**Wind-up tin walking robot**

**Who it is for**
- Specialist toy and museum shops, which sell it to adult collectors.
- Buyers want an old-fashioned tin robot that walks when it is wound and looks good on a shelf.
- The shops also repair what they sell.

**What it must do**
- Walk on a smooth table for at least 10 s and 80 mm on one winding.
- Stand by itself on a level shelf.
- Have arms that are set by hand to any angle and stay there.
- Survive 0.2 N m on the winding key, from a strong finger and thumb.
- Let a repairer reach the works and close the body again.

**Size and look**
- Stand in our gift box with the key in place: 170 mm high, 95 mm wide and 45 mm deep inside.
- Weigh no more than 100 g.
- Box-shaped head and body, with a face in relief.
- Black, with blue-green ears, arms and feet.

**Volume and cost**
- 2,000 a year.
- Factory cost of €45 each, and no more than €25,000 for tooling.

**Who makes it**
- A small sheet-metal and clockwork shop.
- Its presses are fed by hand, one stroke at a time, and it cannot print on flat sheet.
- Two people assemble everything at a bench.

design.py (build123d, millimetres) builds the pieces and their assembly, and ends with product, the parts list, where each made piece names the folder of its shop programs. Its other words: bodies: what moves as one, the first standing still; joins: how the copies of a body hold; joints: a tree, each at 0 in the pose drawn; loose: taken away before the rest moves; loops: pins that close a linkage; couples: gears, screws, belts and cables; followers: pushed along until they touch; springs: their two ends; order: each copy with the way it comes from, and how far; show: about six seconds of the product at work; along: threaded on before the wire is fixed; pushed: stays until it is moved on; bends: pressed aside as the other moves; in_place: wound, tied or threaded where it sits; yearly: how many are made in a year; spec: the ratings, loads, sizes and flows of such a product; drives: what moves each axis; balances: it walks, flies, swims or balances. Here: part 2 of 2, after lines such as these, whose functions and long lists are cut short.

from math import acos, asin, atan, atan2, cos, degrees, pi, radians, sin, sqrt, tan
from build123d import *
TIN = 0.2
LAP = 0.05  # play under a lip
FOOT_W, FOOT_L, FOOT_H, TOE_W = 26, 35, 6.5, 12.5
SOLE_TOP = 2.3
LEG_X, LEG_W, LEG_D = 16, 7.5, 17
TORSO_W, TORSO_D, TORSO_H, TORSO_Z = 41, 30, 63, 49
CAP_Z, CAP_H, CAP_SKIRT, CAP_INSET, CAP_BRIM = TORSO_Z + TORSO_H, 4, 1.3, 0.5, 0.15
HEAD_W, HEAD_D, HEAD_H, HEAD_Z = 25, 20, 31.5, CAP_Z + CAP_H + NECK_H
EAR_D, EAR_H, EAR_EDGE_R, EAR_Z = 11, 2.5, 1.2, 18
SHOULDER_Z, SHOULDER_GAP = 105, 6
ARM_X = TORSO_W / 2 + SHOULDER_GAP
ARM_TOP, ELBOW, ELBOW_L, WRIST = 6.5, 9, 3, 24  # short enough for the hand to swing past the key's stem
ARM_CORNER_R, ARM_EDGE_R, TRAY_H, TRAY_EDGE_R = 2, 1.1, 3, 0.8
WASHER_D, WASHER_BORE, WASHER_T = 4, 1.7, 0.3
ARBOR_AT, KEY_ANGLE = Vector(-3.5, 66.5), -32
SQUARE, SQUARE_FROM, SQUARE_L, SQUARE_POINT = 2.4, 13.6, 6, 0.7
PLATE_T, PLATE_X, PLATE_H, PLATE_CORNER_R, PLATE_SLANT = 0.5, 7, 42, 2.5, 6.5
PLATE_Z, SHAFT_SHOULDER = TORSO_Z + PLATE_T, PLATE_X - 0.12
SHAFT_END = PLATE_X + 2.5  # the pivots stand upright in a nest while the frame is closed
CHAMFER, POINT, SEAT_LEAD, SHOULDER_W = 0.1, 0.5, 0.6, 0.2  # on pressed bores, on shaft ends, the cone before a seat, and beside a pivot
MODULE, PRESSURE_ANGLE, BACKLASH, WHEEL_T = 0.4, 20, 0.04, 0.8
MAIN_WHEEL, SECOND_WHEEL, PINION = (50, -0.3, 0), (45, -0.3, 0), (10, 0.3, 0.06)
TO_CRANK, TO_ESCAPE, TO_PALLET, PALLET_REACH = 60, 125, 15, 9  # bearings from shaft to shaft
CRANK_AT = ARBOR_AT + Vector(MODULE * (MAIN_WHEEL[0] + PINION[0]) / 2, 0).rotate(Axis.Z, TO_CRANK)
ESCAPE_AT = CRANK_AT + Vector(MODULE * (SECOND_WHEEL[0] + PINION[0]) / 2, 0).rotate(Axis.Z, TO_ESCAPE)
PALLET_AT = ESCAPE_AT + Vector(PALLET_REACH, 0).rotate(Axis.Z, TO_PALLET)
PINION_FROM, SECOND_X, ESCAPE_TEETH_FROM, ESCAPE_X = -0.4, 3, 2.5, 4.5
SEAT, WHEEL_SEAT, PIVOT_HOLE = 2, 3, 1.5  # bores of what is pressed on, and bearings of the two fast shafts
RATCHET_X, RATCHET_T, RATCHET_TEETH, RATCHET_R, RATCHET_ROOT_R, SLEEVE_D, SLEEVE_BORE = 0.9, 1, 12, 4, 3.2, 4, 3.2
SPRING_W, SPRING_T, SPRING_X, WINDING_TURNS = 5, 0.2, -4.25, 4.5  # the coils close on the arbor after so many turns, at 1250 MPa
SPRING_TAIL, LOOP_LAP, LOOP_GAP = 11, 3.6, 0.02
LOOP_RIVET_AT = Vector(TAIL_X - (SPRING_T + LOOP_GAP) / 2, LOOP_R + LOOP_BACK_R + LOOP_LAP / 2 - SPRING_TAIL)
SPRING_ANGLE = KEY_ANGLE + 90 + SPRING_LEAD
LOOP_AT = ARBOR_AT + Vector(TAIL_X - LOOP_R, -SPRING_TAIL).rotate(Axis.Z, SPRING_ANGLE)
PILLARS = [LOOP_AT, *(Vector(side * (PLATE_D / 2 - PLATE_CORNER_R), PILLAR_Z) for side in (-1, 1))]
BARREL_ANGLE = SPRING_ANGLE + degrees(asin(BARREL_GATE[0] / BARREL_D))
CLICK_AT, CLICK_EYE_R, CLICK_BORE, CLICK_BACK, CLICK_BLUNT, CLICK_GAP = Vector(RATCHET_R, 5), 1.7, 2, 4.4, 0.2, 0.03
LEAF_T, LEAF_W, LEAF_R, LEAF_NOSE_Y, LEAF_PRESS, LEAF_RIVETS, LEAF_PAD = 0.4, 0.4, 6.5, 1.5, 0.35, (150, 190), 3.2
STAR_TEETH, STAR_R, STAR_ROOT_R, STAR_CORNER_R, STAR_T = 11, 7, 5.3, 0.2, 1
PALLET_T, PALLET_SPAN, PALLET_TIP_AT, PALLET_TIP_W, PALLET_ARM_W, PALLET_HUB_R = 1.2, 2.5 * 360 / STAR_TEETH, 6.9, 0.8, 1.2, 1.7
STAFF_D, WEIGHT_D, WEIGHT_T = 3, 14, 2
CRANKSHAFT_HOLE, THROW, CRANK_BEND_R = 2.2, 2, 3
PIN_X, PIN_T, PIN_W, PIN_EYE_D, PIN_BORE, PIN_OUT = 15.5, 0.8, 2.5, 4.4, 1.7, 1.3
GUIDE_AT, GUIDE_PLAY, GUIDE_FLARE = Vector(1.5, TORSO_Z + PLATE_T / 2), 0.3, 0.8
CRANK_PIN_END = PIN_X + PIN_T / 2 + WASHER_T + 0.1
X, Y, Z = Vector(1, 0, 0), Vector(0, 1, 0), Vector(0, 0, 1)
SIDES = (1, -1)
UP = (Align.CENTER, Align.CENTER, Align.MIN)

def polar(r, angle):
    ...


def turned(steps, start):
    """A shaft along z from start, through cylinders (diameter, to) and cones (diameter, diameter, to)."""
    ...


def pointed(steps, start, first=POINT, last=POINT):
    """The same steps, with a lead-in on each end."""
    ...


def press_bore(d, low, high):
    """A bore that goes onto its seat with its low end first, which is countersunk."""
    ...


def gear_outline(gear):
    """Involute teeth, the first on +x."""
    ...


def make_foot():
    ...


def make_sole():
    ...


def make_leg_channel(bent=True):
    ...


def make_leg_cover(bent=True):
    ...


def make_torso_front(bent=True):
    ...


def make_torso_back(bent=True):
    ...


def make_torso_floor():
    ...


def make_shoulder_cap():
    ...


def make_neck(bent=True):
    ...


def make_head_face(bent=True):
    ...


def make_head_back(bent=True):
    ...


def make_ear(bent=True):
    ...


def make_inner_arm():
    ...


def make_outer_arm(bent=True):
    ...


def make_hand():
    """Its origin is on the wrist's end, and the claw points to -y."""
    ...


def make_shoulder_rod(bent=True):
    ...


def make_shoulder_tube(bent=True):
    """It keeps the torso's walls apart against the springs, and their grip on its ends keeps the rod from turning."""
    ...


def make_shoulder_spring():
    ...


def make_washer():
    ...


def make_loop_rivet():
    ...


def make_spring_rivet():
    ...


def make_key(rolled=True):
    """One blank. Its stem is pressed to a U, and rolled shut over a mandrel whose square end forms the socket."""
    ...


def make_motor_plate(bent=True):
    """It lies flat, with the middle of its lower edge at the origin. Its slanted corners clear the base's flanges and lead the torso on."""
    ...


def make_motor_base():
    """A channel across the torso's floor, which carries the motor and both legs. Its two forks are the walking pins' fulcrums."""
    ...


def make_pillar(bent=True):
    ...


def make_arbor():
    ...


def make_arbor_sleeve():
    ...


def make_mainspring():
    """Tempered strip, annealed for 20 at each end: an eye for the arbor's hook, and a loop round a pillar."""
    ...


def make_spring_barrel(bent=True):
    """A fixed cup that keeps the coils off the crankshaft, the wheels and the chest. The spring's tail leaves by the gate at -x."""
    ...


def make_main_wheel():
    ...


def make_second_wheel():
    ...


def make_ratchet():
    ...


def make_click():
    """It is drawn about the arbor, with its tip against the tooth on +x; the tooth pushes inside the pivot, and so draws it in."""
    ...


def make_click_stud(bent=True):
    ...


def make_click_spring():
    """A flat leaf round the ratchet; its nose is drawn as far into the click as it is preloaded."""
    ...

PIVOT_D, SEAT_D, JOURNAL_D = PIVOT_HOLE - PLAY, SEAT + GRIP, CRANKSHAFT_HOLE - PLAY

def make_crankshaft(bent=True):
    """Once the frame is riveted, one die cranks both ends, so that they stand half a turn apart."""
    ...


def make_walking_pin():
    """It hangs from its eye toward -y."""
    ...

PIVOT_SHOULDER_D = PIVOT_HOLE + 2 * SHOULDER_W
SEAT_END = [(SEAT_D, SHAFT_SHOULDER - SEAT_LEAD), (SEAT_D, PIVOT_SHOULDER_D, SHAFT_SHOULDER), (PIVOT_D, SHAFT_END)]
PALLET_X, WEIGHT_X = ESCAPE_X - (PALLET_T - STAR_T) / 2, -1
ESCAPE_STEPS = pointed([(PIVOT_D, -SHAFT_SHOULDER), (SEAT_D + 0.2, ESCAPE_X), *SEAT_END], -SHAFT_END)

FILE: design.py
STAFF_STEPS = pointed([(PIVOT_D, -SHAFT_SHOULDER), (PIVOT_SHOULDER_D, SEAT_D, SEAT_LEAD - SHAFT_SHOULDER), (SEAT_D, WEIGHT_X), (STAFF_D, PALLET_X), *SEAT_END], -SHAFT_END)


def make_escape_shaft():
    with BuildPart() as shaft:  # its pinion is cut on it
        add(turned(ESCAPE_STEPS, -SHAFT_END))
        extrude(Pos(0, 0, ESCAPE_TEETH_FROM) * gear_outline(PINION), ESCAPE_X - ESCAPE_TEETH_FROM, dir=Z)
    return shaft.part


def make_escape_wheel():
    with BuildPart() as star:
        with BuildSketch() as outline:
            Polygon(*(polar(STAR_ROOT_R if k % 2 else STAR_R, k * 180 / STAR_TEETH) for k in range(2 * STAR_TEETH)), align=None)
            fillet(outline.vertices(), STAR_CORNER_R)
        extrude(amount=STAR_T)
        add(press_bore(SEAT, 0, STAR_T), mode=Mode.SUBTRACT)
    return star.part


def make_pallet():
    """The escape wheel lies toward -x."""
    wheel_at = Vector(-PALLET_REACH, 0)
    with BuildPart() as pallet:
        with BuildSketch():
            Circle(PALLET_HUB_R)
            for side in SIDES:
                elbow, tip = (wheel_at + polar(r, side * PALLET_SPAN / 2) for r in (PALLET_REACH, PALLET_TIP_AT))
                SlotCenterPoint(elbow / 2, elbow, PALLET_ARM_W)
                SlotCenterPoint((elbow + tip) / 2, tip, PALLET_TIP_W)
        extrude(amount=PALLET_T)
        add(press_bore(SEAT, 0, PALLET_T), mode=Mode.SUBTRACT)
    return pallet.part


def make_pallet_staff():
    return turned(STAFF_STEPS, -SHAFT_END)


def make_pallet_weight():
    with BuildPart() as weight:
        Cylinder(WEIGHT_D / 2, WEIGHT_T, align=UP)
        add(press_bore(SEAT, 0, WEIGHT_T), mode=Mode.SUBTRACT)
    return weight.part


# Places in the robot
def on_axis(at, x=0, angle=0, side=1):
    """A piece's z along the robot's x (side 1) or -x, through at = (y, z)."""
    return Pos(side * x, at.X, at.Y) * Rot(angle, 0, 0) * Plane((0, 0, 0), Y * side, X * side).location


def meshed(driver, driver_angle, bearing, driven):
    """The angle at which a pinion's gap meets the driver's tooth."""
    return bearing + 180 + 180 / driven[0] + (bearing - driver_angle) * driver[0] / driven[0]


def leg_place(side, z=FOOT_H):
    return Pos(side * LEG_X, 0, z) * Rot(0, 0, 90 - 90 * side)


def on_shoulder(side, x):
    return on_axis(SHOULDER_AT, x, side=side)


def on_arbor(x):
    return on_axis(ARBOR_AT, x, KEY_ANGLE)


def crank_pin(side):
    return CRANK_AT + polar(THROW, PINION_ANGLE) * side


def pin_lean(side):
    return -degrees(atan2(crank_pin(side).X - GUIDE_AT.X, crank_pin(side).Y - GUIDE_AT.Y))


def point(x, at):
    return [x, at.X, at.Y]


def by_arbor(x, at):
    return point(x, ARBOR_AT + at.rotate(Axis.Z, KEY_ANGLE))


SHOULDER_AT = Vector(0, SHOULDER_Z)
PINION_ANGLE = meshed(MAIN_WHEEL, KEY_ANGLE, TO_CRANK, PINION)
ESCAPE_ANGLE = meshed(SECOND_WHEEL, PINION_ANGLE, TO_ESCAPE, PINION)

if __name__ == "__main__":
    foot, sole, channel, cover = make_foot(), make_sole(), make_leg_channel(), make_leg_cover()
    ear, inner_arm, outer_arm, hand, coil, washer = make_ear(), make_inner_arm(), make_outer_arm(), make_hand(), make_shoulder_spring(), make_washer()
    plate, pillar, pin, spring_rivet = make_motor_plate(), make_pillar(), make_walking_pin(), make_spring_rivet()
    assembly = Compound(children=[
        Pos(0, 0, TORSO_Z) * make_torso_front(),  # Torso front-1
        Pos(0, 0, TORSO_Z) * make_torso_back(),  # Torso back-1
        Pos(0, 0, TORSO_Z) * make_torso_floor(),  # Torso floor-1
        Pos(0, 0, CAP_Z) * make_shoulder_cap(),  # Shoulder cap-1
        Pos(0, 0, CAP_Z + CAP_H) * make_neck(),  # Neck-1
        Pos(0, 0, HEAD_Z) * make_head_face(),  # Head face-1
        Pos(0, 0, HEAD_Z) * make_head_back(),  # Head back-1
        *[on_axis(Vector(0, HEAD_Z + EAR_Z), HEAD_W / 2, 90, side) * ear for side in SIDES],  # Ear
        *[leg_place(side) * channel for side in SIDES],  # Leg channel
        *[leg_place(side) * cover for side in SIDES],  # Leg cover
        *[leg_place(side, 0) * foot for side in SIDES],  # Foot
        *[leg_place(side, SOLE_TOP - TIN) * sole for side in SIDES],  # Sole
        on_axis(SHOULDER_AT, 0, 90) * make_shoulder_rod(),  # Shoulder rod-1
        on_axis(SHOULDER_AT) * make_shoulder_tube(),  # Shoulder tube-1
        *[on_shoulder(side, TORSO_W / 2 + WASHER_T) * coil for side in SIDES],  # Shoulder spring
        *[on_shoulder(side, x) * washer for x in (TORSO_W / 2, ARM_X - WASHER_T, ARM_X + TIN) for side in SIDES],  # Washer
        *[on_shoulder(side, ARM_X) * inner_arm for side in SIDES],  # Inner arm
        *[on_shoulder(side, ARM_X) * outer_arm for side in SIDES],  # Outer arm
        *[on_shoulder(side, ARM_X + TRAY_H) * Pos(0, -WRIST) * hand for side in SIDES],  # Hand
        Pos(0, 0, TORSO_Z) * make_motor_base(),  # Motor base-1
        *[on_axis(Vector(0, PLATE_Z), x) * plate for x in (PLATE_X, -PLATE_X - PLATE_T)],  # Motor plate
        *[on_axis(at) * pillar for at in PILLARS],  # Pillar
        on_arbor(0) * make_arbor(),  # Arbor-1
        on_axis(ARBOR_AT, SPRING_X, SPRING_ANGLE) * make_mainspring(),  # Mainspring-1
        on_axis(ARBOR_AT, SPRING_X, SPRING_ANGLE) * Plane(LOOP_RIVET_AT, Y, -X).offset(SPRING_T + LOOP_GAP / 2).location * make_loop_rivet(),  # Loop rivet-1
        on_axis(ARBOR_AT, -PLATE_X, BARREL_ANGLE) * make_spring_barrel(),  # Spring barrel-1
        on_arbor(RATCHET_X) * make_ratchet(),  # Ratchet-1
        on_arbor(RATCHET_X + RATCHET_T) * make_arbor_sleeve(),  # Arbor sleeve-1
        on_arbor(LAP) * make_main_wheel(),  # Main wheel-1
        on_arbor(RATCHET_X + CLICK_GAP) * make_click(),  # Click-1
        on_arbor(LAP) * Pos(CLICK_AT) * make_click_stud(),  # Click stud-1
        on_arbor(LAP + WHEEL_T) * make_click_spring(),  # Click spring-1
        *[on_arbor(LAP + WHEEL_T + LEAF_T) * Pos(polar(LEAF_R, a)) * spring_rivet for a in LEAF_RIVETS],  # Spring rivet
        on_axis(CRANK_AT, 0, PINION_ANGLE) * make_crankshaft(),  # Crankshaft-1
        on_axis(CRANK_AT, SECOND_X, PINION_ANGLE) * make_second_wheel(),  # Second wheel-1
        *[on_axis(crank_pin(side), PIN_X, pin_lean(side), side) * pin for side in SIDES],  # Walking pin
        *[on_axis(crank_pin(side), CRANK_PIN_END - WASHER_T, 0, side) * washer for side in SIDES],  # Washer
        on_axis(ESCAPE_AT, 0, ESCAPE_ANGLE) * make_escape_shaft(),  # Escape shaft-1
        on_axis(ESCAPE_AT, ESCAPE_X, TO_PALLET) * make_escape_wheel(),  # Escape wheel-1
        on_axis(PALLET_AT) * make_pallet_staff(),  # Pallet staff-1
        on_axis(PALLET_AT, PALLET_X, TO_PALLET) * make_pallet(),  # Pallet-1
        on_axis(PALLET_AT, -WEIGHT_X, 0, -1) * make_pallet_weight(),  # Pallet weight-1
        on_arbor(0) * make_key(),  # Key-1
    ])

BLACK, TEAL, BRIGHT, BARE = "#0b1016 paint", "#4a9fad paint", "nickel", "steel"
DC01, TURNING, RIVETING, BRASS, SPRING = "steel DC01", "free-cutting steel 11SMnPb30", "cold-heading steel C10C", "brass C360", "spring steel"


def made(name, material, finish, **more):
    return name, {"folder": name.lower().replace(" ", "_"), "material": material, "finish": finish, **more}


def hinge(name, on, moves, at, axis=1, **more):
    return {"name": name, "type": "hinge", "on": on, "moves": moves, "at": at, "axis": [axis, 0, 0], **more}


def put(copies, way, travel):
    return {"put": [copies] if isinstance(copies, str) else copies, "from": list(way), "travel": travel}


BOTH = ((1, 1, "left"), (2, -1, "right"))  # copy number, side and name

product = {
    "name": "Wind-up tin robot",
    "yearly": 2000,
    "pieces": dict([
        *(made(name, DC01, BLACK, set=True) for name in ("Torso front", "Torso back", "Neck", "Head face", "Head back", "Leg channel", "Leg cover")),
        *(made(name, DC01, BLACK) for name in ("Torso floor", "Shoulder cap")),
        *(made(name, DC01, TEAL, set=True) for name in ("Ear", "Outer arm")),
        *(made(name, DC01, TEAL) for name in ("Foot", "Sole", "Inner arm")),
        made("Hand", DC01, BRIGHT),
        made("Key", "structural steel S355", BRIGHT),
        *(made(name, DC01, "zinc steel", set=True) for name in ("Motor plate", "Spring barrel")),
        *(made(name, DC01, "zinc steel") for name in ("Motor base", "Walking pin")),
        made("Pallet", DC01, BARE),
        *(made(name, "steel C45", BARE) for name in ("Main wheel", "Ratchet", "Click")),
        *(made(name, RIVETING, BARE, set=True) for name in ("Pillar", "Click stud")),
        made("Crankshaft", "mild steel S235", BARE, set=True),
        *(made(name, TURNING, BARE) for name in ("Arbor", "Escape shaft", "Pallet staff")),
        made("Arbor sleeve", BRASS, "brass"),
        *(made(name, SPRING, BARE, flexible=True) for name in ("Mainspring", "Click spring")),
        *(made(name, "brass C260", "brass") for name in ("Second wheel", "Escape wheel", "Pallet weight")),
        made("Shoulder rod", RIVETING, BRIGHT, set=True),
        made("Shoulder tube", "brass C260", "brass", set=True),
        made("Shoulder spring", SPRING, BARE),
        ("Washer", {"bought": "plain washer M1.6, ISO 7089, 1.7 x 4 x 0.3", "material": "steel", "finish": "zinc steel"}),
        ("Loop rivet", {"bought": "RIVET 1x0.4"}),
        ("Spring rivet", {"bought": "RIVET 1x1.2"}),
    ]),
    "bodies": {
        "frame": ["Torso front-1"],
        "main wheel": ["Main wheel-1", "Click stud-1", "Click spring-1", "Spring rivet-1", "Spring rivet-2"],
        "arbor": ["Arbor-1", "Ratchet-1", "Arbor sleeve-1"],  # the sleeve is a spacer that is free to turn
        "key": ["Key-1"],
        "click": ["Click-1"],
        "crankshaft": ["Crankshaft-1", "Second wheel-1", "Washer-7", "Washer-8"],
        "escape wheel": ["Escape shaft-1", "Escape wheel-1"],
        "pallet": ["Pallet staff-1", "Pallet-1", "Pallet weight-1"],
        **{f"{name} pin": [f"Walking pin-{n}"] for n, _, name in BOTH},
        **{f"{name} arm": [f"Inner arm-{n}", f"Outer arm-{n}", f"Hand-{n}"] for n, _, name in BOTH},
    },
    "joins": [  # only pillars and click stud are peened: the other stakes are folded tabs, or flattened ends behind a washer; a foot is trapped between leg and sole
        *([a, b, "stake"] for a, b in (
            ("Torso front-1", "Torso back-1"), ("Torso front-1", "Torso floor-1"), ("Torso back-1", "Torso floor-1"),
            ("Torso front-1", "Shoulder cap-1"), ("Torso back-1", "Shoulder cap-1"), ("Neck-1", "Shoulder cap-1"),
            ("Head back-1", "Neck-1"), ("Head face-1", "Head back-1"), ("Spring barrel-1", "Motor plate-2"), ("Click stud-1", "Main wheel-1"))),
        *([f"{a}-{n}", b.format(n=n), "stake"] for n in (1, 2) for a, b in (
            ("Ear", "Head face-1"), ("Leg channel", "Leg cover-{n}"), ("Outer arm", "Inner arm-{n}"),
            *((leg, held) for leg in ("Leg channel", "Leg cover") for held in ("Motor base-1", "Foot-{n}", "Sole-{n}")),
            ("Motor plate", "Motor base-1"), ("Motor plate", "Torso floor-1"))),
        *([f"Pillar-{k}", f"Motor plate-{n}", "stake"] for k in (1, 2, 3) for n in (1, 2)),
        *(["Shoulder rod-1", f"Washer-{n}", "stake"] for n in (5, 6)),
        *(["Crankshaft-1", f"Washer-{n}", "stake"] for n in (7, 8)),
        ["Second wheel-1", "Crankshaft-1", "press"],
        ["Escape wheel-1", "Escape shaft-1", "press"],  # over a knurl, and square against the pinion's face
        ["Pallet-1", "Pallet staff-1", "press"],
        ["Pallet weight-1", "Pallet staff-1", "press"],
        ["Shoulder tube-1", "Shoulder rod-1", "crimp"],
    ],
    "joints": [
        # No hand lifts the robot: each pin in turn stands on the floor and tips its own side up
        # Neither run nor wind has a stop: the spring limits how far wind is ahead of run, and the click lets wind go one way only
        hinge("run", "frame", "main wheel", point(0, ARBOR_AT), range=[0, 360 * WINDING_TURNS], lifted=True),
        hinge("wind", "main wheel", "arbor", point(0, ARBOR_AT), -1),
        {"name": "key", "type": "slide", "on": "arbor", "moves": "key", "at": point(SQUARE_FROM, ARBOR_AT), "axis": [1, 0, 0], "range": [0, 30], "loose": True},
        hinge("click", "main wheel", "click", by_arbor(RATCHET_X, CLICK_AT), range=[0, 10]),
        hinge("crank", "frame", "crankshaft", point(0, CRANK_AT)),
        hinge("escape", "frame", "escape wheel", point(0, ESCAPE_AT), lifted=True),
        hinge("pallet", "frame", "pallet", point(0, PALLET_AT), range=[-11, 11]),  # the star lifts it 6 each way, it swings on to 9, and the roots of the gaps bank it
        *(hinge(f"{name} pin", "crankshaft", f"{name} pin", point(side * PIN_X, crank_pin(side))) for _, side, name in BOTH),
        # Both arms go all round, past the key. Both washers of an arm grip it, and the rod is held by friction too
        *(hinge(f"{name} shoulder", "frame", f"{name} arm", point(side * ARM_X, SHOULDER_AT), -1, holds_by=[f"Washer-{n + 4}", f"Inner arm-{n}"]) for n, side, name in BOTH),
    ],
    "loops": [{"between": [f"{name} pin", "frame"], "type": "slot", "at": point(side * PIN_X, GUIDE_AT), "axis": [1, 0, 0], "along": list(Z.rotate(Axis.X, pin_lean(side)))}
              for _, side, name in BOTH],
    "couples": [  # listed from the escapement, which sets the pace; the power flows the other way, from the main wheel
        {"follows": "crank", "drive": "escape", "ratio": -PINION[0] / SECOND_WHEEL[0], "between": ["Second wheel-1", "Escape shaft-1"]},
        {"follows": "run", "drive": "crank", "ratio": -PINION[0] / MAIN_WHEEL[0], "between": ["Main wheel-1", "Crankshaft-1"]},
    ],
    "followers": [
        {"joint": "click", "between": ["Click-1", "Ratchet-1"], "toward": -1},
        {"joint": "pallet", "between": ["Pallet-1", "Escape wheel-1"], "pushed": True},
    ],
    "springs": [
        {"copy": "Mainspring-1", "from": ["frame", point(SPRING_X, LOOP_AT)], "to": ["arbor", point(SPRING_X, ARBOR_AT)]},
        {"copy": "Click spring-1", "from": ["main wheel", by_arbor(RATCHET_X + LEAF_T / 2, polar(LEAF_R, LEAF_RIVETS[1]))],
         "to": ["click", by_arbor(RATCHET_X + LEAF_T / 2, Vector(CLICK_BACK, LEAF_NOSE_Y))]},
    ],
    "bends": [["Click spring-1", "Click-1"]],
    # The spring gives 8.3 N mm a turn, 37 when wound; a step takes up to 11, so the last turn is left over: some 35 steps of 3 mm in 14 seconds.
    # It has no controller and no steady rating: rated is its torque half way down, and speed the mean that the pallet allows
    "drives": [{"joint": "run", "by": ["Mainspring-1", "Main wheel-1"], "rated": 0.018, "peak": 0.037, "speed": 90}],

    "order": [
        {"group": "click wheel", "steps": [
            {"put": ["Main wheel-1"]}, put("Click-1", X, 5), put("Click stud-1", X, 6), put("Click spring-1", X, 5), put(["Spring rivet-1", "Spring rivet-2"], X, 5)]},
        {"group": "arbor", "steps": [
            {"put": ["Arbor-1"]}, put("@click wheel", X, 25), put("Ratchet-1", X, 25), put("Arbor sleeve-1", X, 25), put("Spring barrel-1", -X, 12),
            {"put": ["Mainspring-1"], "in_place": "wound"},  # its eye is hooked on, and the arbor winds it in through the barrel's gate
            put("Loop rivet-1", -Y.rotate(Axis.X, SPRING_ANGLE), 3)]},
        {"group": "crankshaft", "steps": [{"put": ["Crankshaft-1"]}, put("Second wheel-1", X, 18)]},
        {"group": "escapement", "steps": [{"put": ["Escape shaft-1"]}, put("Escape wheel-1", X, 7)]},
        {"group": "pallet", "steps": [{"put": ["Pallet staff-1"]}, put("Pallet-1", X, 7), put("Pallet weight-1", -X, 10)]},
        {"put": ["Motor plate-2"]},
        put("@arbor", X, 20), put("Pillar-1", X, 18),
        put("@crankshaft", X, 42), {"put": ["@pallet"], "path": [[3, 0, 0], [0, 0, 15]]}, put("@escapement", X, 30),
        put(["Pillar-2", "Pillar-3"], X, 18),
        put("Motor plate-1", X, 16), put("Motor base-1", -Z, 8),
        # The crankshaft is cranked here, and its tips are flattened once pins and washers hang on them
        *(put(f"{piece}-{n + skip}", X * side, 8) for n, side, _ in BOTH for piece, skip in (("Walking pin", 0), ("Washer", 6))),
        put("Torso floor-1", -Z, 55),
        *(step for n, side, name in BOTH for step in (
            {"group": f"{name} leg", "steps": [{"put": [f"Leg channel-{n}"]}, put(f"Leg cover-{n}", -X * side, 10)]}, put(f"@{name} leg", -Z, 55))),
        put(["Foot-1", "Foot-2"], -Z, 10), put(["Sole-1", "Sole-2"], -Z, 6),
        {"group": "torso", "steps": [{"put": ["Torso front-1"]}, put("Torso back-1", Y, 6)]},
        put("@torso", Z, 52),
        put("Shoulder tube-1", Z, 12), put("Shoulder rod-1", X, 55),
        *(put(copy, X * side, 14) for n, side, _ in BOTH for copy in (
            f"Washer-{n}", f"Shoulder spring-{n}", f"Washer-{n + 2}", f"Inner arm-{n}", f"Washer-{n + 4}", f"Hand-{n}", f"Outer arm-{n}")),
        {"group": "face", "steps": [{"put": ["Head face-1"]}, put("Ear-1", X, 5), put("Ear-2", -X, 5)]},
        {"group": "head", "steps": [{"put": ["Shoulder cap-1"]}, put("Neck-1", Z, 6), put("Head back-1", Z, 6), put("@face", -Y, 25)]},
        put("@head", Z, 8),
        put("Key-1", X, 26),
    ],
    "show": [
        {"move": {"wind": 725}, "seconds": 1.5},
        {"move": {"wind": 721, "right shoulder": 180, "left shoulder": -60}, "seconds": 1.2},
        {"move": {"escape": 8100}, "seconds": 4, "steady": True},
        {"move": {"right shoulder": 0, "left shoulder": 0}, "seconds": 1},
    ],
    "balances": True,  # it walks; at rest it stands by itself, to 12 degrees with both arms forward
    "spec": {
        "grams": 84,
        "size": [None, None, 150],
        "loads": [{"joint": "wind", "newton_metres": 0.2}],  # finger and thumb at 15 N each on the bow, five times the wound spring
    },
}
